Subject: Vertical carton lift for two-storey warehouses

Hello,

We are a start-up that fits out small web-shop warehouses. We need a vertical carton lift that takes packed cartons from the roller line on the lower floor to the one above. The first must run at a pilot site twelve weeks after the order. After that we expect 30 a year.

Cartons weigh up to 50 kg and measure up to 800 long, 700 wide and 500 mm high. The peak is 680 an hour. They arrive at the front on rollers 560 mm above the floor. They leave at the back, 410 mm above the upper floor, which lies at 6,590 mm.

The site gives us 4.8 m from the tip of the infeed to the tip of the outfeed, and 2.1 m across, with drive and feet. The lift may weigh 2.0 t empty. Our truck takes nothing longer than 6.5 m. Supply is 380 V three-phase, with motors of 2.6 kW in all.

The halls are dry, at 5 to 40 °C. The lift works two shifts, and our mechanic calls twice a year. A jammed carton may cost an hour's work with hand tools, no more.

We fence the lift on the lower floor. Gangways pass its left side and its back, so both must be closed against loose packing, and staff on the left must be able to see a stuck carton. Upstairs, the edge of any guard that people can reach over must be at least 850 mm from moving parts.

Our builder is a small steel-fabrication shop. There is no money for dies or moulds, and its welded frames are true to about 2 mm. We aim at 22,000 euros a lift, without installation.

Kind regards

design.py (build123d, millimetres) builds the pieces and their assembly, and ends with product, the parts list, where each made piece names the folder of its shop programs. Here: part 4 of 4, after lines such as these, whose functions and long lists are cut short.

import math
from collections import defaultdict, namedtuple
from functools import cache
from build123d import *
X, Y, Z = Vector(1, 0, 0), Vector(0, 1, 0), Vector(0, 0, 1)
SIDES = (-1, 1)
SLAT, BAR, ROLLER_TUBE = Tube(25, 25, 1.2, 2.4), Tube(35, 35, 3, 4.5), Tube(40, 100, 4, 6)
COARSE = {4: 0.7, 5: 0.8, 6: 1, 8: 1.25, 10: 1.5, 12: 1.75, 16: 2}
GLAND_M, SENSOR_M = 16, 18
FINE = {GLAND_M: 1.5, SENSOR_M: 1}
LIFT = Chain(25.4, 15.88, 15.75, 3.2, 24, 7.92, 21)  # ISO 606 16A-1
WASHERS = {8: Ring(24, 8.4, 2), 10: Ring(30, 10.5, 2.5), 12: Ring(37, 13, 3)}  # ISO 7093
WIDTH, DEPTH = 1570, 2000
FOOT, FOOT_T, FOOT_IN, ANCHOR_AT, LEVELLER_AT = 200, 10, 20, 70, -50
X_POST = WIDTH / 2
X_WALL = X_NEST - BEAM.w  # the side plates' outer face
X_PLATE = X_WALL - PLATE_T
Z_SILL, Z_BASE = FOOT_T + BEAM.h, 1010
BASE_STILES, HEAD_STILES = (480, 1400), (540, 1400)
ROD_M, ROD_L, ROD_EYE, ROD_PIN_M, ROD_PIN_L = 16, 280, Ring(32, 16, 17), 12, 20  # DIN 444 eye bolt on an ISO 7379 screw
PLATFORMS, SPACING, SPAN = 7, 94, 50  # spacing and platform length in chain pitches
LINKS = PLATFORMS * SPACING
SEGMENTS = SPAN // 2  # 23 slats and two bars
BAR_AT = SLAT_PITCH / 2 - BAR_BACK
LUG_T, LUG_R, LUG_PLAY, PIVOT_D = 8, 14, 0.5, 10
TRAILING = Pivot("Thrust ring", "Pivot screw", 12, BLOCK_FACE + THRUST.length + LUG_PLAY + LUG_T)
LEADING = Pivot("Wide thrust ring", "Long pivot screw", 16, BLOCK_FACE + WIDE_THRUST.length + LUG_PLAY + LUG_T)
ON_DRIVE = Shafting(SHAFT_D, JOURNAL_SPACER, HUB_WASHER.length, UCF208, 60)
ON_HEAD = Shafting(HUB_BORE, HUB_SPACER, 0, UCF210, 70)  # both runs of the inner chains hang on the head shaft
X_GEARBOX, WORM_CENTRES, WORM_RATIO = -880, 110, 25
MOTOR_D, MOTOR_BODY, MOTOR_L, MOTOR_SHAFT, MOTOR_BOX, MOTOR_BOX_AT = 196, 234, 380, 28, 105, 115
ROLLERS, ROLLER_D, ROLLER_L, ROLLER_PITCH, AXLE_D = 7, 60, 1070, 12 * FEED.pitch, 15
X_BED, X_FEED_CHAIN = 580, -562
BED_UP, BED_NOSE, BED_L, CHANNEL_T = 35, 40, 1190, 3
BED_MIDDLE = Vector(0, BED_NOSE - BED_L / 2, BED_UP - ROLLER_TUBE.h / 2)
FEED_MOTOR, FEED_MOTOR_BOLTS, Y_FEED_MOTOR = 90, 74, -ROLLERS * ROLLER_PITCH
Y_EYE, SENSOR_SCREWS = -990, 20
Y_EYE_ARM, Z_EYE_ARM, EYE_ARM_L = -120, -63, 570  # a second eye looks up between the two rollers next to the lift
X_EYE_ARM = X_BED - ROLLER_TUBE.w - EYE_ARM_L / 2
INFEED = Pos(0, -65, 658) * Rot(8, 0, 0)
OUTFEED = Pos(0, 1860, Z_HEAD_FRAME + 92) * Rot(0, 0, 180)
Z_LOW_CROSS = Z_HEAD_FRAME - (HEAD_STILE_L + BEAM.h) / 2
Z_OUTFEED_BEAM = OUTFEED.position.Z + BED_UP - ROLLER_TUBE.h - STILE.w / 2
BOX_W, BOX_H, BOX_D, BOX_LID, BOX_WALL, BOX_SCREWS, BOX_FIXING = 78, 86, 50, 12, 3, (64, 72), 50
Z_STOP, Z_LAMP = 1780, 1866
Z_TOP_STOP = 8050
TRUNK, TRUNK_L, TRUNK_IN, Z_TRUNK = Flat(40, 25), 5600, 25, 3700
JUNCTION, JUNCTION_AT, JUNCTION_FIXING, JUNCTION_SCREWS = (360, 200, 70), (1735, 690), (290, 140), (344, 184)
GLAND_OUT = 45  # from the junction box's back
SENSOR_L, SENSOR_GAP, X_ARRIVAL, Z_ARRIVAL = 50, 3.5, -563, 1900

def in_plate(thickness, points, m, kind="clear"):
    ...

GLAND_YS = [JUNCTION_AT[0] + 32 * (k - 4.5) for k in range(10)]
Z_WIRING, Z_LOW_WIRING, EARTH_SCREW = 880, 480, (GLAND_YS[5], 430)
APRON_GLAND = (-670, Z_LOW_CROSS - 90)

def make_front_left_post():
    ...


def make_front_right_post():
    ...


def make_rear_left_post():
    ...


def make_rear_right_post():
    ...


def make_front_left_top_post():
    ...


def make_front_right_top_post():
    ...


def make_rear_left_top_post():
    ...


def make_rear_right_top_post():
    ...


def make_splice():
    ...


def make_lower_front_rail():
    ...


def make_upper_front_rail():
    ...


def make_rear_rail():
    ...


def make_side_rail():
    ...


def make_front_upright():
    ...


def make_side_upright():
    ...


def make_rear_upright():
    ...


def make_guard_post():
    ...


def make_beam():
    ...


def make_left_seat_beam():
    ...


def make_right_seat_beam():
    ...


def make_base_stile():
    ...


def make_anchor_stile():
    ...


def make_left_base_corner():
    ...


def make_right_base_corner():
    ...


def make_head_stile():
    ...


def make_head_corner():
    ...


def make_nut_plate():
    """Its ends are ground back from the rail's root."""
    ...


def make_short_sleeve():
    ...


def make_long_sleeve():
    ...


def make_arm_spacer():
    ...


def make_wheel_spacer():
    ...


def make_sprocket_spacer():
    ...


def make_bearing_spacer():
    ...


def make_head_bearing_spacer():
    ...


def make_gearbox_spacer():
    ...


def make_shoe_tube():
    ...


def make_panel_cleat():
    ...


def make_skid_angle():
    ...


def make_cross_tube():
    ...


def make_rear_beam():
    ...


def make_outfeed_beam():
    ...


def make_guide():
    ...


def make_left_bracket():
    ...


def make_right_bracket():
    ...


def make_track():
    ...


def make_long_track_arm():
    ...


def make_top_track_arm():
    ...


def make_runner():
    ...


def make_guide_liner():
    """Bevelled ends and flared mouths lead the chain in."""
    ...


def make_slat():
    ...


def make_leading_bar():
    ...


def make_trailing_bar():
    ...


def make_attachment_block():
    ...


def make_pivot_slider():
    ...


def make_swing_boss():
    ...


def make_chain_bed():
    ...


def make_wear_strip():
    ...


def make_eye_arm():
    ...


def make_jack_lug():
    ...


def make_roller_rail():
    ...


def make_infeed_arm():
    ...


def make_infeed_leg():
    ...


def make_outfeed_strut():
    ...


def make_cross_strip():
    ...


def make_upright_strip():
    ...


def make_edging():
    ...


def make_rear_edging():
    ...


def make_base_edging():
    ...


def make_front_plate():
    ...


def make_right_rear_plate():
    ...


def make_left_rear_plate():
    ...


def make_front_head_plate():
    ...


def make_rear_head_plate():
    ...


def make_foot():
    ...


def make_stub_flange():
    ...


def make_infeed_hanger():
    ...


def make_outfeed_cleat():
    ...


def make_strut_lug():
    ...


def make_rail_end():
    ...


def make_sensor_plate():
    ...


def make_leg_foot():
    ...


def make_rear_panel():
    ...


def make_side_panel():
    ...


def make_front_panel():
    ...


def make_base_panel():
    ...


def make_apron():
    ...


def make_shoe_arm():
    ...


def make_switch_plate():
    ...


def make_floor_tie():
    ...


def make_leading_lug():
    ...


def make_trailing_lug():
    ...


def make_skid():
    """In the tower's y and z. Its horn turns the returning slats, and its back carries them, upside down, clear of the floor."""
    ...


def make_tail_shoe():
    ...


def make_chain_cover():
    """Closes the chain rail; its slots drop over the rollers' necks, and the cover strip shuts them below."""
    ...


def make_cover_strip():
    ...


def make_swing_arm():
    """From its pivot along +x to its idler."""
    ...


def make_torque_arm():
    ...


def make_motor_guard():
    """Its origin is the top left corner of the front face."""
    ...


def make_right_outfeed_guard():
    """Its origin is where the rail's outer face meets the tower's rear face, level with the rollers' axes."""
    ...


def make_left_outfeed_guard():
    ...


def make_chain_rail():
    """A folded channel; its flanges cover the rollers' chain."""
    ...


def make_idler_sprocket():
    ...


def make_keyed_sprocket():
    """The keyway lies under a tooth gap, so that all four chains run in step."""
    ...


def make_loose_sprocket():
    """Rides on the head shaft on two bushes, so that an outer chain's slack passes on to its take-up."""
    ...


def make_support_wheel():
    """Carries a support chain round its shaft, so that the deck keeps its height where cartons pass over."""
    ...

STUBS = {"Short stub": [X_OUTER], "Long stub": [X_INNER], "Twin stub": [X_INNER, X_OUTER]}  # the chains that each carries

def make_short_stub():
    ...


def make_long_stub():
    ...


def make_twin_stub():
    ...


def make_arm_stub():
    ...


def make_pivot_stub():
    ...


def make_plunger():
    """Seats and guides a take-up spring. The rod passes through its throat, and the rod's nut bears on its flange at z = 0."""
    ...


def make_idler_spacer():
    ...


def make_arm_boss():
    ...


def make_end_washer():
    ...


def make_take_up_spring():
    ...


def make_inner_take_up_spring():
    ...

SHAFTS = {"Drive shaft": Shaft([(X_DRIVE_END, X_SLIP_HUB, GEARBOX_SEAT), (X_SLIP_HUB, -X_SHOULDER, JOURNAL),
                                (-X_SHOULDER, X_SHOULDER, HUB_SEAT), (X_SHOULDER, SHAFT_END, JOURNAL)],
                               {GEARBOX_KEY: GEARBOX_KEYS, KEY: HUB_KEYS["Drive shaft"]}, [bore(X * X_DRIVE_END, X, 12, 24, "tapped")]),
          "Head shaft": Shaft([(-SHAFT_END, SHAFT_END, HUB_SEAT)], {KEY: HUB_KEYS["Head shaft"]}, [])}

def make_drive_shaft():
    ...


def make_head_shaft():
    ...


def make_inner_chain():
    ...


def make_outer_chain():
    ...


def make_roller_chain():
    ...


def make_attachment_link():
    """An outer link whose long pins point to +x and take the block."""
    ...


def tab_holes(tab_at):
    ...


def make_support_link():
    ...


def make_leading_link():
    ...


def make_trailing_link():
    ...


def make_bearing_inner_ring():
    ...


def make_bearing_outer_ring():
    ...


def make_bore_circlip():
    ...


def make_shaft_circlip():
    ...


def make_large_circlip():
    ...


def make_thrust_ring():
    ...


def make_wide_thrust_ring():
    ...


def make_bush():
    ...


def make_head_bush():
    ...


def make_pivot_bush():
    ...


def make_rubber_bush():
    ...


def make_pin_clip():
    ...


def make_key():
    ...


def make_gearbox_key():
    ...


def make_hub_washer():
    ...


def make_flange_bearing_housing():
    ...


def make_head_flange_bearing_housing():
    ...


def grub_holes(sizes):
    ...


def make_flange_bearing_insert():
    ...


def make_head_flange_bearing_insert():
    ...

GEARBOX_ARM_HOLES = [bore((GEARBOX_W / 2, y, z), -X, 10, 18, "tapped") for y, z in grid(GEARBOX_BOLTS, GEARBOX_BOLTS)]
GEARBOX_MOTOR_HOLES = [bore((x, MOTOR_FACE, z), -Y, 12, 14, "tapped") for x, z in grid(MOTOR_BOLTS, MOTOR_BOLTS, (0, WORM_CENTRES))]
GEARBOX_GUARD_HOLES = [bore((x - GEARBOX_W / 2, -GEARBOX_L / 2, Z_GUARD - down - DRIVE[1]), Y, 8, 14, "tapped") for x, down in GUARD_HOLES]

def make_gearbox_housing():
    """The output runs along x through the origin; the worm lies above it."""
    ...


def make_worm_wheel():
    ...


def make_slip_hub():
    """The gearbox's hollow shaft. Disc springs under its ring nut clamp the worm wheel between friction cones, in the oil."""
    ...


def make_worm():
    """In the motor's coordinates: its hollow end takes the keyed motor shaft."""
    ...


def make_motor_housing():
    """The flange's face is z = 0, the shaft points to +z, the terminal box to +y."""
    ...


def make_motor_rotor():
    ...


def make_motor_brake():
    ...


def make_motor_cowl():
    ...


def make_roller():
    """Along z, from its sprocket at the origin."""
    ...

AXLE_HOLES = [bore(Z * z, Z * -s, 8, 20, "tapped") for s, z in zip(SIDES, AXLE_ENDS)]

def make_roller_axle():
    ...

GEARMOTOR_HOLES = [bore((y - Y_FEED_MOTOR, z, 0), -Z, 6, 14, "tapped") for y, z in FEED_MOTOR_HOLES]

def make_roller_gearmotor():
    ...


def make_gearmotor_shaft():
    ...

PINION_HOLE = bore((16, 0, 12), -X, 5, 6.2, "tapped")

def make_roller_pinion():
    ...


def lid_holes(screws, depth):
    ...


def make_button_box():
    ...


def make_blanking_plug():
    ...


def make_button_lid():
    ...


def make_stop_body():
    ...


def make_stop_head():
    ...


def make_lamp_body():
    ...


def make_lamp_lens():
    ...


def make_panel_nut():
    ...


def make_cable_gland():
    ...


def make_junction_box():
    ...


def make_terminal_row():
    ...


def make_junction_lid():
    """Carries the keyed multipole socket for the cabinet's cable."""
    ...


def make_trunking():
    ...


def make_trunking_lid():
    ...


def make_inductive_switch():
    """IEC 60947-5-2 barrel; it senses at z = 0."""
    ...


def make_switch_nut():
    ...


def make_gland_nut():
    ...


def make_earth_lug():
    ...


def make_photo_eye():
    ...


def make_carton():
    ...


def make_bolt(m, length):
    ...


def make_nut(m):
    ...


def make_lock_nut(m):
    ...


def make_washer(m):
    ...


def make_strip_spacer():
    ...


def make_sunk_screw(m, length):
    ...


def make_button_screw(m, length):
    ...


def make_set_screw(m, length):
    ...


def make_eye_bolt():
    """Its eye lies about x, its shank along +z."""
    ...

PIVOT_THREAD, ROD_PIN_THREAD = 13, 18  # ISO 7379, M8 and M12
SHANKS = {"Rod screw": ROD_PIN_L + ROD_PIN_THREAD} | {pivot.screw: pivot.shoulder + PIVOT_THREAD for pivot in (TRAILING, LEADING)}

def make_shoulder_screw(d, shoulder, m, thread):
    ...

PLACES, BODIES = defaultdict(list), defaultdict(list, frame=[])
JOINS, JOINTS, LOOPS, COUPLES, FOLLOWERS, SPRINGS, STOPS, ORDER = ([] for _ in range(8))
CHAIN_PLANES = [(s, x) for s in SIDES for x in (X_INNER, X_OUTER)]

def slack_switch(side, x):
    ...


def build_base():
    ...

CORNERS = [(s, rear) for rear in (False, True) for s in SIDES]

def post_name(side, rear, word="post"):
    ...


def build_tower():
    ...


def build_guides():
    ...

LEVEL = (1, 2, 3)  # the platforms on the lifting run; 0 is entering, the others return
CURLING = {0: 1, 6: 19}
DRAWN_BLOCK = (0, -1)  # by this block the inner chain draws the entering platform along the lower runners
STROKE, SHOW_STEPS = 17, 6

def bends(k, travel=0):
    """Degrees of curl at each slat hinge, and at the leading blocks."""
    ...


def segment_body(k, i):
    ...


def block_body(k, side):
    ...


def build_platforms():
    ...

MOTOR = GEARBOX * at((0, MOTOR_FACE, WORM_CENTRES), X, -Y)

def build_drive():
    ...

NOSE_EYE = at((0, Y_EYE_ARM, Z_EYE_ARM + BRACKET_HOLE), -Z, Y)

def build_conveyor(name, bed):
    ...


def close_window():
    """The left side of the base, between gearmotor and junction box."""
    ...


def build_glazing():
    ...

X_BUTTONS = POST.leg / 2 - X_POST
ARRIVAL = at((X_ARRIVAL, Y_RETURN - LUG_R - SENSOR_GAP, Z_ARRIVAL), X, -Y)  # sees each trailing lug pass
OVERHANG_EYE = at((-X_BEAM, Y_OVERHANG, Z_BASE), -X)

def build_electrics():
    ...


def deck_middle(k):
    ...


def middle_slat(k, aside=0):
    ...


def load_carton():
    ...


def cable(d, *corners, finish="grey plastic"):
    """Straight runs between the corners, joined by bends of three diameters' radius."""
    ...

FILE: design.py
def cables():
    x_box, x_out, x_in, z_floor = -X_WALL - GLAND_OUT, -X_POST - 30, 8 - X_PLATE, FOOT_T + 5

    def leaves(k, z, x=None):
        """From a terminal through the k-th gland to the height z, and across to x."""
        start = (x_box, GLAND_YS[k], JUNCTION_AT[1] + math.copysign(24, z - JUNCTION_AT[1]))
        return [start, (x_box, GLAND_YS[k], z)] + [(x, GLAND_YS[k], z)] * (x is not None)

    def trunked(k, z):
        x, y, low = TRUNK_IN - X_POST + 8 * (7.5 - k), DEPTH + TRUNK.h / 2, Z_WIRING - 11 * (k - 6)
        return leaves(k, low, x_out) + [(x_out, y, low), (x, y, low), (x, y, z)]

    def motor_box(bed):
        return (bed * Pos(-X_BED - 125, Y_FEED_MOTOR, BED_MIDDLE.Z - FEED_MOTOR / 2 - 20)).position

    def eye(bed):
        return (bed * Pos(X_BED - 8, Y_EYE, BED_UP + 15)).position

    def to_nose(bed):
        """Under the roller rail, along the eye's arm and round its end."""
        under, tip = BED_UP - ROLLER_TUBE.h - 7, X_EYE_ARM - EYE_ARM_L / 2 - 20
        x, y, z = X_BED - ROLLER_TUBE.w, Y_EYE_ARM, NOSE_EYE.position.Z
        spots = ((x + 10, Y_EYE, under), (x + 10, y - 200, under), (x - 30, y - 20, z), (tip, y - 20, z), (tip, y + 15, z), (-9, y + 15, z))
        return [(bed * Pos(spot)).position for spot in spots]

    runs = []
    for k, d, dx, y, z in ((0, 9, 25, 780, 520), (1, 7, -25, 730, 500)):  # lift motor, brake
        end = (MOTOR * Pos(dx, 125, -MOTOR_BOX_AT - MOTOR_BOX / 2 - 22)).position
        runs.append(cable(d, *leaves(k, z, x_out), (x_out, y, z), (end.X, y, end.Z), end))
    motor, sensor = motor_box(INFEED), eye(INFEED)
    for k, d, x, onward in ((2, 9, -X_POST - 60, [(motor.X, motor.Y, z_floor), motor]),
                            (3, 5, -X_POST - 72, [(X_BED + 30, motor.Y - 20, z_floor), sensor + X * 38, sensor]),
                            (4, 5, -X_POST - 90, [(X_BED - 30, motor.Y - 30, z_floor), *to_nose(INFEED)])):
        runs.append(cable(d, *leaves(k, 130, x), (x, GLAND_YS[k], z_floor), (x, onward[0][1], z_floor), *onward))
    for k, (s, plane) in enumerate(CHAIN_PLANES):  # take-up switches, along the sills
        end, y, low = (slack_switch(s, plane) * Pos(0, 0, SENSOR_L)).position, GLAND_YS[6 + k], Z_SILL - 15 - 7 * k
        x, riser, high = -s * x_in, BASE_STILES[0] + 70 - 7 * k, Z_LOW_WIRING - 7 * k
        runs.append(cable(5, *leaves(6 + k, Z_LOW_WIRING, x_in + 10), (x_in + 10, y, low), *[(x, y, low)] * (s > 0),
                          (x, riser, low), (x, riser, high), (end.X, end.Y, high), end))
    y, z = EARTH_SCREW
    runs.append(cable(5, *leaves(5, z + 60, -X_WALL - 3), (-X_WALL - 3, y, z + 23), finish="green plastic"))
    for k, d, z, y, depth in ((0, 7, Z_STOP, 85, 47), (1, 5, Z_LAMP, 70, 42)):  # lower stop, lamp
        x, riser = x_in + 16 + 9 * k, X_BUTTONS + 35 * k
        runs.append(cable(d, *leaves(k, Z_WIRING, x), (x, y, Z_WIRING - 50 - 15 * k), (x, y, Z_BASE + 30), (riser, y, Z_BASE + 30),
                          *[(riser, y, z)] * k, (X_BUTTONS, y, z), (X_BUTTONS, depth - BOX_D - BOX_LID, z)))
    end, x = (OVERHANG_EYE * Pos(-12, 0, 15)).position, x_in + 32
    runs.append(cable(5, *leaves(2, Z_WIRING, x), (x, end.Y, Z_WIRING), (x, end.Y, end.Z), end))
    arrival = (ARRIVAL * Pos(0, 0, SENSOR_L)).position
    x, y = x_in + 10, arrival.Y - 40
    runs.append(cable(5, *leaves(3, Z_WIRING, x), (x, y, Z_BASE - 20), (x, y, Z_ARRIVAL), (X_ARRIVAL, y, Z_ARRIVAL), arrival))
    motor, sensor, y, z, x = motor_box(OUTFEED), eye(OUTFEED), DEPTH + TRUNK.h / 2, Z_LOW_CROSS - 55, X_BED + 60
    runs.append(cable(7, *trunked(7, APRON_GLAND[1]), (APRON_GLAND[0], y, APRON_GLAND[1]), (APRON_GLAND[0], DEPTH - 80, APRON_GLAND[1]),
                      (APRON_GLAND[0], DEPTH - 80, Z_TOP_STOP), (X_BUTTONS, DEPTH - 80, Z_TOP_STOP), (X_BUTTONS, DEPTH + 15, Z_TOP_STOP)))
    runs.append(cable(9, *trunked(6, z - 20), (x, y, z - 20), (x, y, Z_LOW_CROSS), motor - Z * 70, motor))
    nose = to_nose(OUTFEED)[1:]
    runs.append(cable(5, *trunked(8, z - 8), (nose[0].X, y, z - 8), (nose[0].X, y, Z_OUTFEED_BEAM), *nose))
    runs.append(cable(5, *trunked(9, z), (-x, y, z), (-x, y, Z_LOW_CROSS), (-x, sensor.Y, sensor.Z), sensor))
    return runs


def show():
    moves, steps = [], STROKE * SHOW_STEPS
    for step in [*range(1, steps), *range(steps, -1, -1)]:
        travel = step / SHOW_STEPS
        rolled = math.degrees(travel * LIFT.pitch / (ROLLER_D / 2))
        move = {"lift": travel * 360 / LIFT.teeth, "infeed": rolled, "outfeed": rolled}
        for k, first in CURLING.items():
            change = [now - drawn for now, drawn in zip(bends(k, travel), bends(k))]
            move |= {segment_body(k, i): change[i - 1] for i in range(first, SEGMENTS)}
            move |= {block_body(k, s): change[-1] for s in SIDES if (k, s) != DRAWN_BLOCK}
        moves.append({"move": {name: round(value, 4) for name, value in move.items()}, "seconds": 0.03, "steady": True})
    return moves


# ================================================================ parts list
CREAM, WHITE, GREY, BLUE = "#d6d2b4 paint", "#e6e6e4 paint", "#a9aaa8 paint", "#1560c0 paint"
STEEL, DARK = "mild steel S235", "blackened steel"


def folder(name):
    return name.lower().replace(" ", "_").replace("-", "_")


def made(material, finish, *names, **words):
    return {name: {"folder": folder(name), "material": material, "finish": finish, **words} for name in names}


def bought(what, material, finish, grams, holes=(), **words):
    return {"bought": what, "material": material, "finish": finish, "grams": grams, "threads": female(holes), **words}


def female(holes):
    return [{"male": False, "d": h.d, "pitch": h.tap, "from": h.at, "to": h.at + h.along * h.depth} for h in holes]


def male(d, pitch, start, end):
    return [{"male": True, "d": d, "pitch": pitch, "from": [0, 0, start], "to": [0, 0, end]}]


def parts_list():
    lift_chain = f"roller chain 16A-1, {LINKS} pitches, a long-pin link every {SPACING}, matched set of four"
    support = "one-way support chain, 50.8 pitch, 25 links with tapped tabs"
    bearing, flanged = "ball bearing 6206-2RS, 30 x 62 x 16", "four-bolt flange ball bearing, size 208, bore 40"
    head_flanged = "four-bolt flange ball bearing, size 210, bore 50"
    gearbox = f"worm gearbox size 110, {WORM_RATIO}:1, hollow shaft 40, IEC 100 B5 input, built-in torque limiter set to 250 N m"
    motor = "brake motor IEC 100L B5, 2.2 kW, 1430 rpm, 380 V, 5 A, spring-applied brake 20 N m"
    roller, gearmotor = "conveyor roller 60 x 1070, sealed bearings, sprocket 08B 12 teeth", "brake gear motor 380 V 200 W, 160 rpm, 10 N m"
    stop, lamp = "emergency stop button 22 mm, 40 mm head, twist release, 2 NC, 24 V", "signal lamp 22 mm, LED, 24 V, red"
    box, junction = "push-button box, one 22 mm hole", "junction box 360 x 200 with 60 terminals and a 40-pole socket, 500 V 16 A"
    duct = "PVC trunking 40 x 25 with lid"
    standards = {"Bolt": "ISO4017", "Nut": "ISO4032", "Lock nut": "ISO7040", "Sunk screw": "ISO10642", "Button screw": "ISO7380", "Set screw": "ISO4026"}
    return {
        **made(STEEL, CREAM, *(post_name(s, rear, word) for word in ("post", "top post") for s, rear in CORNERS), "Splice", "Guard post", "Guide"),
        **made(STEEL, WHITE, "Lower front rail", "Upper front rail", "Rear rail", "Side rail", "Front upright", "Side upright", "Rear upright",
               "Rear beam", "Left bracket", "Right bracket", "Stub flange", "Swing arm", "Swing boss", "Infeed arm"),
        **made(STEEL, GREY, "Beam", "Left seat beam", "Right seat beam", "Base stile", "Anchor stile", "Left base corner", "Right base corner",
               "Head stile", "Head corner", "Cross tube", "Skid angle", "Rail end",
               "Outfeed beam", "Front plate", "Left rear plate", "Right rear plate", "Front head plate", "Rear head plate", "Foot", "Track", "Long track arm",
               "Top track arm", "Jack lug", "Torque arm", "Chain rail", "Roller rail", "Infeed hanger", "Infeed leg",
               "Leg foot", "Outfeed cleat", "Outfeed strut", "Strut lug", "Switch plate", "Shoe tube", "Shoe arm", "Panel cleat",
               "Floor tie", "Arm boss", "Eye arm"),
        **made(STEEL, DARK, "Wheel spacer", "Sprocket spacer", "Bearing spacer", "Head bearing spacer", "Gearbox spacer", "End washer"),
        **made(STEEL, "zinc steel", "Slat", "Leading bar", "Trailing bar", "Idler spacer", "Arm spacer", "Short sleeve", "Long sleeve", "Nut plate",
               "Sensor plate"),
        **made("structural steel S355", "zinc steel", "Leading lug", "Trailing lug"),
        **made("structural steel S355", WHITE, *STUBS, "Arm stub", "Pivot stub"),
        **made("steel C45", DARK, "Idler sprocket", "Keyed sprocket", "Loose sprocket", "Attachment block", "Plunger"),
        **made("spring steel", DARK, "Take-up spring", "Inner take-up spring"),
        **made("alloy steel 42CrMo4", "bright steel", *SHAFTS),
        **made("acetal (POM)", "black plastic", "Support wheel"),
        **made("steel DC01", GREY, "Chain cover", "Cover strip", "Apron"),
        **made("steel DC01", "#c9cacc paint", "Motor guard"),
        **made("HDPE", "#b9b7a6 plastic", "Guide liner", "Runner", "Skid", "Tail shoe", "Chain bed"),
        **made("PA6", "white plastic", "Wear strip"),
        **made("PC", "#15130f plastic", "Rear panel"),
        **made("PC", "clear", "Side panel", "Front panel", "Base panel"),
        **made("aluminium 6063-T6", "aluminium", "Cross strip", "Upright strip", "Edging", "Rear edging", "Base edging"),
        **made("aluminium 5052-H32", "aluminium", "Left outfeed guard", "Right outfeed guard"),
        **made("phosphor bronze", "bronze", "Thrust ring", "Wide thrust ring", "Pivot slider"),
        "Inner chain": bought(lift_chain, "steel", DARK, 43000),
        "Outer chain": bought(lift_chain, "steel", DARK, 43000),
        "Attachment link": bought(lift_chain, "steel", DARK, 60),
        "Roller chain": bought("roller chain 08B-1, 180 pitches", "steel", DARK, 1580),
        "Support link": bought(support, "steel", DARK, 150, tab_holes(0)),
        "Leading link": bought(support, "steel", DARK, 120, tab_holes(BAR_AT)),
        "Trailing link": bought(support, "steel", DARK, 150, tab_holes(-BAR_AT)),
        "Bearing inner ring": bought(bearing, "bearing steel 100Cr6", "bright steel", 60),
        "Bearing outer ring": bought(bearing, "bearing steel 100Cr6", "bright steel", 140),
        "Bore circlip": bought("bore circlip DIN 472 62 x 2, groove 65 x 2.15", "spring steel", DARK, 12, flexible=True),
        "Shaft circlip": bought("shaft circlip DIN 471 30 x 1.5, groove 28.6 x 1.6", "spring steel", DARK, 3.3, flexible=True),
        "Large circlip": bought("shaft circlip DIN 471 40 x 1.75, groove 37.5 x 1.85", "spring steel", DARK, 6, flexible=True),
        "Bush": bought("wrapped plain bush ISO 3547 40 x 44 x 30, steel with bronze and PTFE lining", "steel", "steel", 59),
        "Head bush": bought("wrapped plain bush ISO 3547 50 x 55 x 30, steel with bronze and PTFE lining", "steel", "steel", 92),
        "Pivot bush": bought("wrapped plain bush ISO 3547 10 x 12 x 8, steel with bronze and PTFE lining", "steel", "steel", 2),
        "Rubber bush": bought("rubber bush 12 x 25 x 24 / 28, bonded between steel sleeves", "rubber", "black rubber", 45),
        "Strip spacer": bought("spacer 4.5 x 10 x 3, nylon", "PA6", "white plastic", 0.2),
        "Blanking plug": bought("push-in blanking plug for a 20 mm hole", "PP", "black plastic", 1.5),
        "Pin clip": bought("retaining clip DIN 6799 6, groove 6 x 0.74", "spring steel", DARK, 0.3, flexible=True),
        "Key": bought("parallel key DIN6885 A 14 x 9 x 50, steel C45", "steel C45", "steel", 46),
        "Gearbox key": bought("parallel key DIN6885 A 12 x 8 x 50, steel C45", "steel C45", "steel", 36),
        "Hub washer": bought("plain washer ISO 8738 40 x 56 x 6", "steel", DARK, 57),
        "Flange bearing housing": bought(flanged, "cast iron", "green paint", 1620),
        "Flange bearing insert": bought(flanged, "bearing steel 100Cr6", "bright steel", 280, grub_holes(ON_DRIVE)),
        "Head flange bearing housing": bought(head_flanged, "cast iron", "green paint", 2100),
        "Head flange bearing insert": bought(head_flanged, "bearing steel 100Cr6", "bright steel", 350, grub_holes(ON_HEAD)),
        "Gearbox housing": bought(gearbox, "cast iron", BLUE, 24000, GEARBOX_ARM_HOLES + GEARBOX_MOTOR_HOLES + GEARBOX_GUARD_HOLES),
        "Worm wheel": bought(gearbox, "phosphor bronze", "bronze", 6800),
        "Slip hub": bought(gearbox, "steel C45", "steel", 2400),
        "Worm": bought(gearbox, "case-hardening steel 16MnCr5", "steel", 2500),
        "Motor housing": bought(motor, "aluminium", BLUE, 16000),
        "Motor rotor": bought(motor, "steel C45", "steel", 6000),
        "Motor brake": bought(motor, "steel", "zinc steel", 4500),
        "Motor cowl": bought(motor, "mild steel", BLUE, 900),
        "Roller": bought(roller, "steel", "chrome", 2900),
        "Roller axle": bought(roller, "steel", "zinc steel", 1500, AXLE_HOLES),
        "Roller gearmotor": bought(gearmotor, "aluminium", BLUE, 5200, GEARMOTOR_HOLES),
        "Gearmotor shaft": bought(gearmotor, "steel C45", "steel", 100),
        "Roller pinion": bought("sprocket 08B-1, 12 teeth, bore 15, keyway 5", "steel C45", "steel", 150, [PINION_HOLE]),
        "Button box": bought(box, "ABS", "#f09a18 plastic", 80, lid_holes(BOX_SCREWS, BOX_D)),
        "Button lid": bought(box, "ABS", "#f09a18 plastic", 35),
        "Stop body": bought(stop, "PA6", "black plastic", 42, threads=male(22, 1.5, -16, -0.5)),
        "Stop head": bought(stop, "PA6", "red plastic", 14),
        "Lamp body": bought(lamp, "PA6", "black plastic", 14, threads=male(22, 1.5, -16, -0.5)),
        "Lamp lens": bought(lamp, "PC", "#7a1410 plastic", 4),
        "Panel nut": bought("panel nut M22 x 1.5", "PA6", "grey plastic", 3,
                            threads=[{"male": False, "d": 22, "pitch": 1.5, "from": [0, 0, 0], "to": [0, 0, 6]}]),
        "Cable gland": bought("cable gland M16 x 1.5, cable 4.5 to 10 mm, nylon", "PA6", "black plastic", 8, threads=male(16, 1.5, 0, -8)),
        "Junction box": bought(junction, "PC V0", "light grey plastic", 550, lid_holes(JUNCTION_SCREWS, JUNCTION[2])),
        "Terminal row": bought(junction, "PA6 V0", "grey plastic", 455),
        "Junction lid": bought(junction, "PC V0", "light grey plastic", 520),
        "Trunking": bought(duct, "PVC", "light grey plastic", 1300),
        "Trunking lid": bought(duct, "PVC", "light grey plastic", 800),
        "Inductive switch": bought("inductive proximity sensor M18 x 1, flush, 24 V, PNP, 8 mm range", "brass", "brass", 50,
                                   threads=male(SENSOR_M, FINE[SENSOR_M], 0, SENSOR_L - 10)),
        "Switch nut": bought("sensor nut M18 x 1", "brass", "brass", 7, in_plate(4, [(0, 0)], SENSOR_M, "fine")),
        "Gland nut": bought("gland nut M16 x 1.5, nylon", "PA6", "black plastic", 1.3, in_plate(5, [(0, 0)], GLAND_M, "fine")),
        "Earth lug": bought("ring terminal for 6 mm2, hole 6.4", "copper", "copper", 3),
        "Photo-eye": bought("photoelectric sensor 24 V, background suppression, range adjustable to 1.2 m", "ABS", "black plastic", 45),
        "Carton": bought("packed carton", "card", "#a8743c paint", 20000, prop=True),
        **{screw: bought(f"ground shoulder bolt d10, {shoulder} long, M8, 12.9, with locking patch", "steel", "steel", grams,
                         threads=male(8, COARSE[8], -shoulder, -SHANKS[screw])) for (_, screw, shoulder, _), grams in ((TRAILING, 22), (LEADING, 24))},
        "Rod screw": bought("ground shoulder bolt d16, 20 long, M12, 12.9, with locking patch", "steel", "steel", 78,
                            threads=male(ROD_PIN_M, COARSE[ROD_PIN_M], -ROD_PIN_L, -SHANKS["Rod screw"])),
        "Eye bolt": bought("eye bolt DIN 444 LB M16 x 280, 8.8", "steel", "zinc steel", 490, threads=male(ROD_M, COARSE[ROD_M], 25, ROD_L)),
        **{f"Washer M{m}": bought(f"large washer {d} x {outside} x {t}", "steel", "zinc steel", round(6.2e-3 * (outside**2 - d**2) * t, 1))
           for m, (outside, d, t) in WASHERS.items()},
        **{name: {"bought": f"{standards[kind]} {size}", "finish": DARK if kind in ("Sunk screw", "Set screw") else "zinc steel"}
           for name in PLACES for kind, _, size in [name.rpartition(" ")] if kind in standards and size.startswith("M")},
    }


def copies(name, piece):
    return [place * piece for place in PLACES[name]]


if __name__ == "__main__":
    build_base()
    build_tower()
    build_guides()
    build_platforms()
    close_window()
    build_drive()
    build_glazing()
    build_conveyor("infeed", INFEED)
    build_conveyor("outfeed", OUTFEED)
    build_electrics()
    load_carton()

    assembly = Compound(children=[
        *copies("Front left post", make_front_left_post()),  # Front left post
        *copies("Front right post", make_front_right_post()),  # Front right post
        *copies("Rear left post", make_rear_left_post()),  # Rear left post
        *copies("Rear right post", make_rear_right_post()),  # Rear right post
        *copies("Front left top post", make_front_left_top_post()),  # Front left top post
        *copies("Front right top post", make_front_right_top_post()),  # Front right top post
        *copies("Rear left top post", make_rear_left_top_post()),  # Rear left top post
        *copies("Rear right top post", make_rear_right_top_post()),  # Rear right top post
        *copies("Splice", make_splice()),  # Splice
        *copies("Guard post", make_guard_post()),  # Guard post
        *copies("Guide", make_guide()),  # Guide
        *copies("Lower front rail", make_lower_front_rail()),  # Lower front rail
        *copies("Upper front rail", make_upper_front_rail()),  # Upper front rail
        *copies("Rear rail", make_rear_rail()),  # Rear rail
        *copies("Side rail", make_side_rail()),  # Side rail
        *copies("Front upright", make_front_upright()),  # Front upright
        *copies("Side upright", make_side_upright()),  # Side upright
        *copies("Rear upright", make_rear_upright()),  # Rear upright
        *copies("Rear beam", make_rear_beam()),  # Rear beam
        *copies("Left bracket", make_left_bracket()),  # Left bracket
        *copies("Right bracket", make_right_bracket()),  # Right bracket
        *copies("Stub flange", make_stub_flange()),  # Stub flange
        *copies("Swing arm", make_swing_arm()),  # Swing arm
        *copies("Swing boss", make_swing_boss()),  # Swing boss
        *copies("Infeed arm", make_infeed_arm()),  # Infeed arm
        *copies("Beam", make_beam()),  # Beam
        *copies("Left seat beam", make_left_seat_beam()),  # Left seat beam
        *copies("Right seat beam", make_right_seat_beam()),  # Right seat beam
        *copies("Base stile", make_base_stile()),  # Base stile
        *copies("Anchor stile", make_anchor_stile()),  # Anchor stile
        *copies("Left base corner", make_left_base_corner()),  # Left base corner
        *copies("Right base corner", make_right_base_corner()),  # Right base corner
        *copies("Head stile", make_head_stile()),  # Head stile
        *copies("Head corner", make_head_corner()),  # Head corner
        *copies("Cross tube", make_cross_tube()),  # Cross tube
        *copies("Skid angle", make_skid_angle()),  # Skid angle
        *copies("Rail end", make_rail_end()),  # Rail end
        *copies("Outfeed beam", make_outfeed_beam()),  # Outfeed beam
        *copies("Front plate", make_front_plate()),  # Front plate
        *copies("Left rear plate", make_left_rear_plate()),  # Left rear plate
        *copies("Right rear plate", make_right_rear_plate()),  # Right rear plate
        *copies("Front head plate", make_front_head_plate()),  # Front head plate
        *copies("Rear head plate", make_rear_head_plate()),  # Rear head plate
        *copies("Foot", make_foot()),  # Foot
        *copies("Track", make_track()),  # Track
        *copies("Long track arm", make_long_track_arm()),  # Long track arm
        *copies("Top track arm", make_top_track_arm()),  # Top track arm
        *copies("Jack lug", make_jack_lug()),  # Jack lug
        *copies("Torque arm", make_torque_arm()),  # Torque arm
        *copies("Chain rail", make_chain_rail()),  # Chain rail
        *copies("Roller rail", make_roller_rail()),  # Roller rail
        *copies("Infeed hanger", make_infeed_hanger()),  # Infeed hanger
        *copies("Infeed leg", make_infeed_leg()),  # Infeed leg
        *copies("Leg foot", make_leg_foot()),  # Leg foot
        *copies("Outfeed cleat", make_outfeed_cleat()),  # Outfeed cleat
        *copies("Outfeed strut", make_outfeed_strut()),  # Outfeed strut
        *copies("Strut lug", make_strut_lug()),  # Strut lug
        *copies("Switch plate", make_switch_plate()),  # Switch plate
        *copies("Shoe tube", make_shoe_tube()),  # Shoe tube
        *copies("Shoe arm", make_shoe_arm()),  # Shoe arm
        *copies("Panel cleat", make_panel_cleat()),  # Panel cleat
        *copies("Floor tie", make_floor_tie()),  # Floor tie
        *copies("Arm boss", make_arm_boss()),  # Arm boss
        *copies("Eye arm", make_eye_arm()),  # Eye arm
        *copies("Wheel spacer", make_wheel_spacer()),  # Wheel spacer
        *copies("Sprocket spacer", make_sprocket_spacer()),  # Sprocket spacer
        *copies("Bearing spacer", make_bearing_spacer()),  # Bearing spacer
        *copies("Head bearing spacer", make_head_bearing_spacer()),  # Head bearing spacer
        *copies("Gearbox spacer", make_gearbox_spacer()),  # Gearbox spacer
        *copies("End washer", make_end_washer()),  # End washer
        *copies("Slat", make_slat()),  # Slat
        *copies("Leading bar", make_leading_bar()),  # Leading bar
        *copies("Trailing bar", make_trailing_bar()),  # Trailing bar
        *copies("Idler spacer", make_idler_spacer()),  # Idler spacer
        *copies("Arm spacer", make_arm_spacer()),  # Arm spacer
        *copies("Short sleeve", make_short_sleeve()),  # Short sleeve
        *copies("Long sleeve", make_long_sleeve()),  # Long sleeve
        *copies("Nut plate", make_nut_plate()),  # Nut plate
        *copies("Sensor plate", make_sensor_plate()),  # Sensor plate
        *copies("Leading lug", make_leading_lug()),  # Leading lug
        *copies("Trailing lug", make_trailing_lug()),  # Trailing lug
        *copies("Short stub", make_short_stub()),  # Short stub
        *copies("Long stub", make_long_stub()),  # Long stub
        *copies("Twin stub", make_twin_stub()),  # Twin stub
        *copies("Arm stub", make_arm_stub()),  # Arm stub
        *copies("Pivot stub", make_pivot_stub()),  # Pivot stub
        *copies("Idler sprocket", make_idler_sprocket()),  # Idler sprocket
        *copies("Keyed sprocket", make_keyed_sprocket()),  # Keyed sprocket
        *copies("Loose sprocket", make_loose_sprocket()),  # Loose sprocket
        *copies("Attachment block", make_attachment_block()),  # Attachment block
        *copies("Plunger", make_plunger()),  # Plunger
        *copies("Take-up spring", make_take_up_spring()),  # Take-up spring
        *copies("Inner take-up spring", make_inner_take_up_spring()),  # Inner take-up spring
        *copies("Drive shaft", make_drive_shaft()),  # Drive shaft
        *copies("Head shaft", make_head_shaft()),  # Head shaft
        *copies("Support wheel", make_support_wheel()),  # Support wheel
        *copies("Chain cover", make_chain_cover()),  # Chain cover
        *copies("Cover strip", make_cover_strip()),  # Cover strip
        *copies("Apron", make_apron()),  # Apron
        *copies("Motor guard", make_motor_guard()),  # Motor guard
        *copies("Guide liner", make_guide_liner()),  # Guide liner
        *copies("Runner", make_runner()),  # Runner
        *copies("Skid", make_skid()),  # Skid
        *copies("Tail shoe", make_tail_shoe()),  # Tail shoe
        *copies("Chain bed", make_chain_bed()),  # Chain bed
        *copies("Wear strip", make_wear_strip()),  # Wear strip
        *copies("Rear panel", make_rear_panel()),  # Rear panel
        *copies("Side panel", make_side_panel()),  # Side panel
        *copies("Front panel", make_front_panel()),  # Front panel
        *copies("Base panel", make_base_panel()),  # Base panel
        *copies("Cross strip", make_cross_strip()),  # Cross strip
        *copies("Upright strip", make_upright_strip()),  # Upright strip
        *copies("Edging", make_edging()),  # Edging
        *copies("Rear edging", make_rear_edging()),  # Rear edging
        *copies("Base edging", make_base_edging()),  # Base edging
        *copies("Left outfeed guard", make_left_outfeed_guard()),  # Left outfeed guard
        *copies("Right outfeed guard", make_right_outfeed_guard()),  # Right outfeed guard
        *copies("Thrust ring", make_thrust_ring()),  # Thrust ring
        *copies("Wide thrust ring", make_wide_thrust_ring()),  # Wide thrust ring
        *copies("Pivot slider", make_pivot_slider()),  # Pivot slider
        *copies("Inner chain", make_inner_chain()),  # Inner chain
        *copies("Outer chain", make_outer_chain()),  # Outer chain
        *copies("Attachment link", make_attachment_link()),  # Attachment link
        *copies("Roller chain", make_roller_chain()),  # Roller chain
        *copies("Support link", make_support_link()),  # Support link
        *copies("Leading link", make_leading_link()),  # Leading link
        *copies("Trailing link", make_trailing_link()),  # Trailing link
        *copies("Bearing inner ring", make_bearing_inner_ring()),  # Bearing inner ring
        *copies("Bearing outer ring", make_bearing_outer_ring()),  # Bearing outer ring
        *copies("Bore circlip", make_bore_circlip()),  # Bore circlip
        *copies("Shaft circlip", make_shaft_circlip()),  # Shaft circlip
        *copies("Large circlip", make_large_circlip()),  # Large circlip
        *copies("Bush", make_bush()),  # Bush
        *copies("Head bush", make_head_bush()),  # Head bush
        *copies("Pivot bush", make_pivot_bush()),  # Pivot bush
        *copies("Rubber bush", make_rubber_bush()),  # Rubber bush
        *copies("Strip spacer", make_strip_spacer()),  # Strip spacer
        *copies("Blanking plug", make_blanking_plug()),  # Blanking plug
        *copies("Pin clip", make_pin_clip()),  # Pin clip
        *copies("Key", make_key()),  # Key
        *copies("Gearbox key", make_gearbox_key()),  # Gearbox key
        *copies("Hub washer", make_hub_washer()),  # Hub washer
        *copies("Flange bearing housing", make_flange_bearing_housing()),  # Flange bearing housing
        *copies("Head flange bearing housing", make_head_flange_bearing_housing()),  # Head flange bearing housing
        *copies("Flange bearing insert", make_flange_bearing_insert()),  # Flange bearing insert
        *copies("Head flange bearing insert", make_head_flange_bearing_insert()),  # Head flange bearing insert
        *copies("Gearbox housing", make_gearbox_housing()),  # Gearbox housing
        *copies("Worm wheel", make_worm_wheel()),  # Worm wheel
        *copies("Slip hub", make_slip_hub()),  # Slip hub
        *copies("Worm", make_worm()),  # Worm

        *copies("Motor housing", make_motor_housing()),  # Motor housing
        *copies("Motor rotor", make_motor_rotor()),  # Motor rotor
        *copies("Motor brake", make_motor_brake()),  # Motor brake
        *copies("Motor cowl", make_motor_cowl()),  # Motor cowl
        *copies("Roller", make_roller()),  # Roller
        *copies("Roller axle", make_roller_axle()),  # Roller axle
        *copies("Roller gearmotor", make_roller_gearmotor()),  # Roller gearmotor
        *copies("Gearmotor shaft", make_gearmotor_shaft()),  # Gearmotor shaft
        *copies("Roller pinion", make_roller_pinion()),  # Roller pinion
        *copies("Button box", make_button_box()),  # Button box
        *copies("Button lid", make_button_lid()),  # Button lid
        *copies("Stop body", make_stop_body()),  # Stop body
        *copies("Stop head", make_stop_head()),  # Stop head
        *copies("Lamp body", make_lamp_body()),  # Lamp body
        *copies("Lamp lens", make_lamp_lens()),  # Lamp lens
        *copies("Panel nut", make_panel_nut()),  # Panel nut
        *copies("Cable gland", make_cable_gland()),  # Cable gland
        *copies("Junction box", make_junction_box()),  # Junction box
        *copies("Terminal row", make_terminal_row()),  # Terminal row
        *copies("Junction lid", make_junction_lid()),  # Junction lid
        *copies("Trunking", make_trunking()),  # Trunking
        *copies("Trunking lid", make_trunking_lid()),  # Trunking lid
        *copies("Inductive switch", make_inductive_switch()),  # Inductive switch
        *copies("Switch nut", make_switch_nut()),  # Switch nut
        *copies("Gland nut", make_gland_nut()),  # Gland nut
        *copies("Earth lug", make_earth_lug()),  # Earth lug
        *copies("Photo-eye", make_photo_eye()),  # Photo-eye
        *copies("Carton", make_carton()),  # Carton
        *copies("Pivot screw", make_shoulder_screw(PIVOT_D, TRAILING.shoulder, 8, PIVOT_THREAD)),  # Pivot screw
        *copies("Long pivot screw", make_shoulder_screw(PIVOT_D, LEADING.shoulder, 8, PIVOT_THREAD)),  # Long pivot screw
        *copies("Rod screw", make_shoulder_screw(ROD_EYE.inside, ROD_PIN_L, ROD_PIN_M, ROD_PIN_THREAD)),  # Rod screw
        *copies("Eye bolt", make_eye_bolt()),  # Eye bolt
        *copies("Washer M8", make_washer(8)),  # Washer M8
        *copies("Washer M10", make_washer(10)),  # Washer M10
        *copies("Washer M12", make_washer(12)),  # Washer M12
        *copies("Sunk screw M4x20", make_sunk_screw(4, 20)),  # Sunk screw M4x20
        *copies("Bolt M10x25", make_bolt(10, 25)),  # Bolt M10x25
        *copies("Bolt M10x35", make_bolt(10, 35)),  # Bolt M10x35
        *copies("Lock nut M10", make_lock_nut(10)),  # Lock nut M10
        *copies("Lock nut M16", make_lock_nut(16)),  # Lock nut M16
        *copies("Nut M16", make_nut(16)),  # Nut M16
        *copies("Bolt M16x50", make_bolt(16, 50)),  # Bolt M16x50
        *copies("Bolt M8x30", make_bolt(8, 30)),  # Bolt M8x30
        *copies("Bolt M8x35", make_bolt(8, 35)),  # Bolt M8x35
        *copies("Lock nut M8", make_lock_nut(8)),  # Lock nut M8
        *copies("Set screw M8x16", make_set_screw(8, 16)),  # Set screw M8x16
        *copies("Set screw M8x8", make_set_screw(8, 8)),  # Set screw M8x8
        *copies("Set screw M10x10", make_set_screw(10, 10)),  # Set screw M10x10
        *copies("Bolt M14x45", make_bolt(14, 45)),  # Bolt M14x45
        *copies("Lock nut M14", make_lock_nut(14)),  # Lock nut M14
        *copies("Sunk screw M8x20", make_sunk_screw(8, 20)),  # Sunk screw M8x20
        *copies("Sunk screw M8x16", make_sunk_screw(8, 16)),  # Sunk screw M8x16
        *copies("Bolt M8x20", make_bolt(8, 20)),  # Bolt M8x20
        *copies("Bolt M8x25", make_bolt(8, 25)),  # Bolt M8x25
        *copies("Bolt M8x100", make_bolt(8, 100)),  # Bolt M8x100
        *copies("Sunk screw M4x10", make_sunk_screw(4, 10)),  # Sunk screw M4x10
        *copies("Sunk screw M4x12", make_sunk_screw(4, 12)),  # Sunk screw M4x12
        *copies("Bolt M8x60", make_bolt(8, 60)),  # Bolt M8x60
        *copies("Button screw M6x10", make_button_screw(6, 10)),  # Button screw M6x10
        *copies("Button screw M6x8", make_button_screw(6, 8)),  # Button screw M6x8
        *copies("Bolt M12x30", make_bolt(12, 30)),  # Bolt M12x30
        *copies("Bolt M12x25", make_bolt(12, 25)),  # Bolt M12x25
        *copies("Bolt M12x160", make_bolt(12, 160)),  # Bolt M12x160
        *copies("Lock nut M12", make_lock_nut(12)),  # Lock nut M12
        *copies("Button screw M8x12", make_button_screw(8, 12)),  # Button screw M8x12
        *copies("Button screw M5x8", make_button_screw(5, 8)),  # Button screw M5x8
        *copies("Button screw M5x12", make_button_screw(5, 12)),  # Button screw M5x12
        *copies("Button screw M6x12", make_button_screw(6, 12)),  # Button screw M6x12
        *copies("Set screw M5x6", make_set_screw(5, 6)),  # Set screw M5x6
        *copies("Bolt M8x55", make_bolt(8, 55)),  # Bolt M8x55
        *copies("Button screw M4x8", make_button_screw(4, 8)),  # Button screw M4x8
        *copies("Button screw M4x10", make_button_screw(4, 10)),  # Button screw M4x10
        *copies("Button screw M4x20", make_button_screw(4, 20)),  # Button screw M4x20
        *copies("Button screw M4x16", make_button_screw(4, 16)),  # Button screw M4x16
    ])

    product = {
        "name": "Continuous vertical carton lift",
        "yearly": 30,
        # The glazing's screws go in dry, as thread-locking compound would crack the polycarbonate.
        # Other screws in tapped steel go in with it; it is no piece here
        "pieces": parts_list(),
        "bodies": BODIES,
        "joins": JOINS,
        "joints": JOINTS,
        "loops": LOOPS,
        "couples": COUPLES,
        "followers": FOLLOWERS,
        "springs": SPRINGS,
        "stops": STOPS,
        # Lift: 14.7 N m x 25 x 0.82 = 300 N m at 57 rpm, which is 30.5 m/min and a platform every 4.7 s. Three loads of 50 kg
        # ask up to 180 N m at the start. The inverter trips at 220, and the limiter slips at 250, before a trailing bar yields.
        "drives": [{"joint": "lift", "by": ["Motor housing-1", "Motor rotor-1"], "rated": 220, "peak": 250, "speed": 343, "brake": True},
                   *({"joint": name, "by": [f"Roller gearmotor-{k}", f"Gearmotor shaft-{k}"], "rated": 10, "peak": 18, "speed": 960, "brake": True}
                     for k, name in enumerate(("infeed", "outfeed"), 1))],
        "tools": [{"on": middle_slat(k), "at": deck_middle(k), "payload_kg": 50} for k in LEVEL],
        "carries": [{"on": [middle_slat(k, aside) for aside in range(-6, 7)], "newtons": 490} for k in LEVEL],
        # The cabinet stands apart, with the isolator and a breaker for each rail, and feeds the socket on the junction box.
        # 380 V 3-phase, 5 A peak, from a 2.2 kW vector inverter that trips on torque in a jam: lift motor, 4 x 1.5 mm2 with earth.
        # 220 V, 0.3 A, from the brake contactors: lift brake, 3 x 0.75 mm2, and the gearmotors' brakes.
        # 380 V 3-phase, 1 A peak each, from two 0.4 kW inverters: infeed and outfeed gearmotors, 7 x 0.75 mm2 with brake and earth.
        # 24 V DC, 2.5 A, 3 x 0.34 mm2; the lamp from a PLC output.
        # A carton waits with its nose over the infeed's nose eye until the arrival switch calls it. The lift stops and brakes when
        # a take-up switch drops out, the arrival switch is late, the overhang eye sees a carton as its platform starts to rise,
        # or the outfeed's nose eye is still covered when the next carton is due.
        # Both stop buttons lie in series in the safety relay's two channels, which cut all inverters and drop the brakes.
        # The tower has its own earth wire, 6 mm2, from the terminal row to the lug on the left rear plate.
        # Outside the trunking the cables are tied to the frame every 300; the ties are left out
        "cables": cables(),
        "order": ORDER,
        "show": show(),
        # Front and right side are open on the lower floor: it may run only behind the site's fence.
        # The feet carry it; two floor ties hold its head against the upper floor. The anchors of both are left out
        "stands": False,
        "mounted": [f"{piece}-{k + 1}" for piece in ("Foot", "Leg foot") for k in range(len(PLACES[piece]))],
        "spec": {"grams": 1740000, "volts": 380, "watts": 2600},
    }
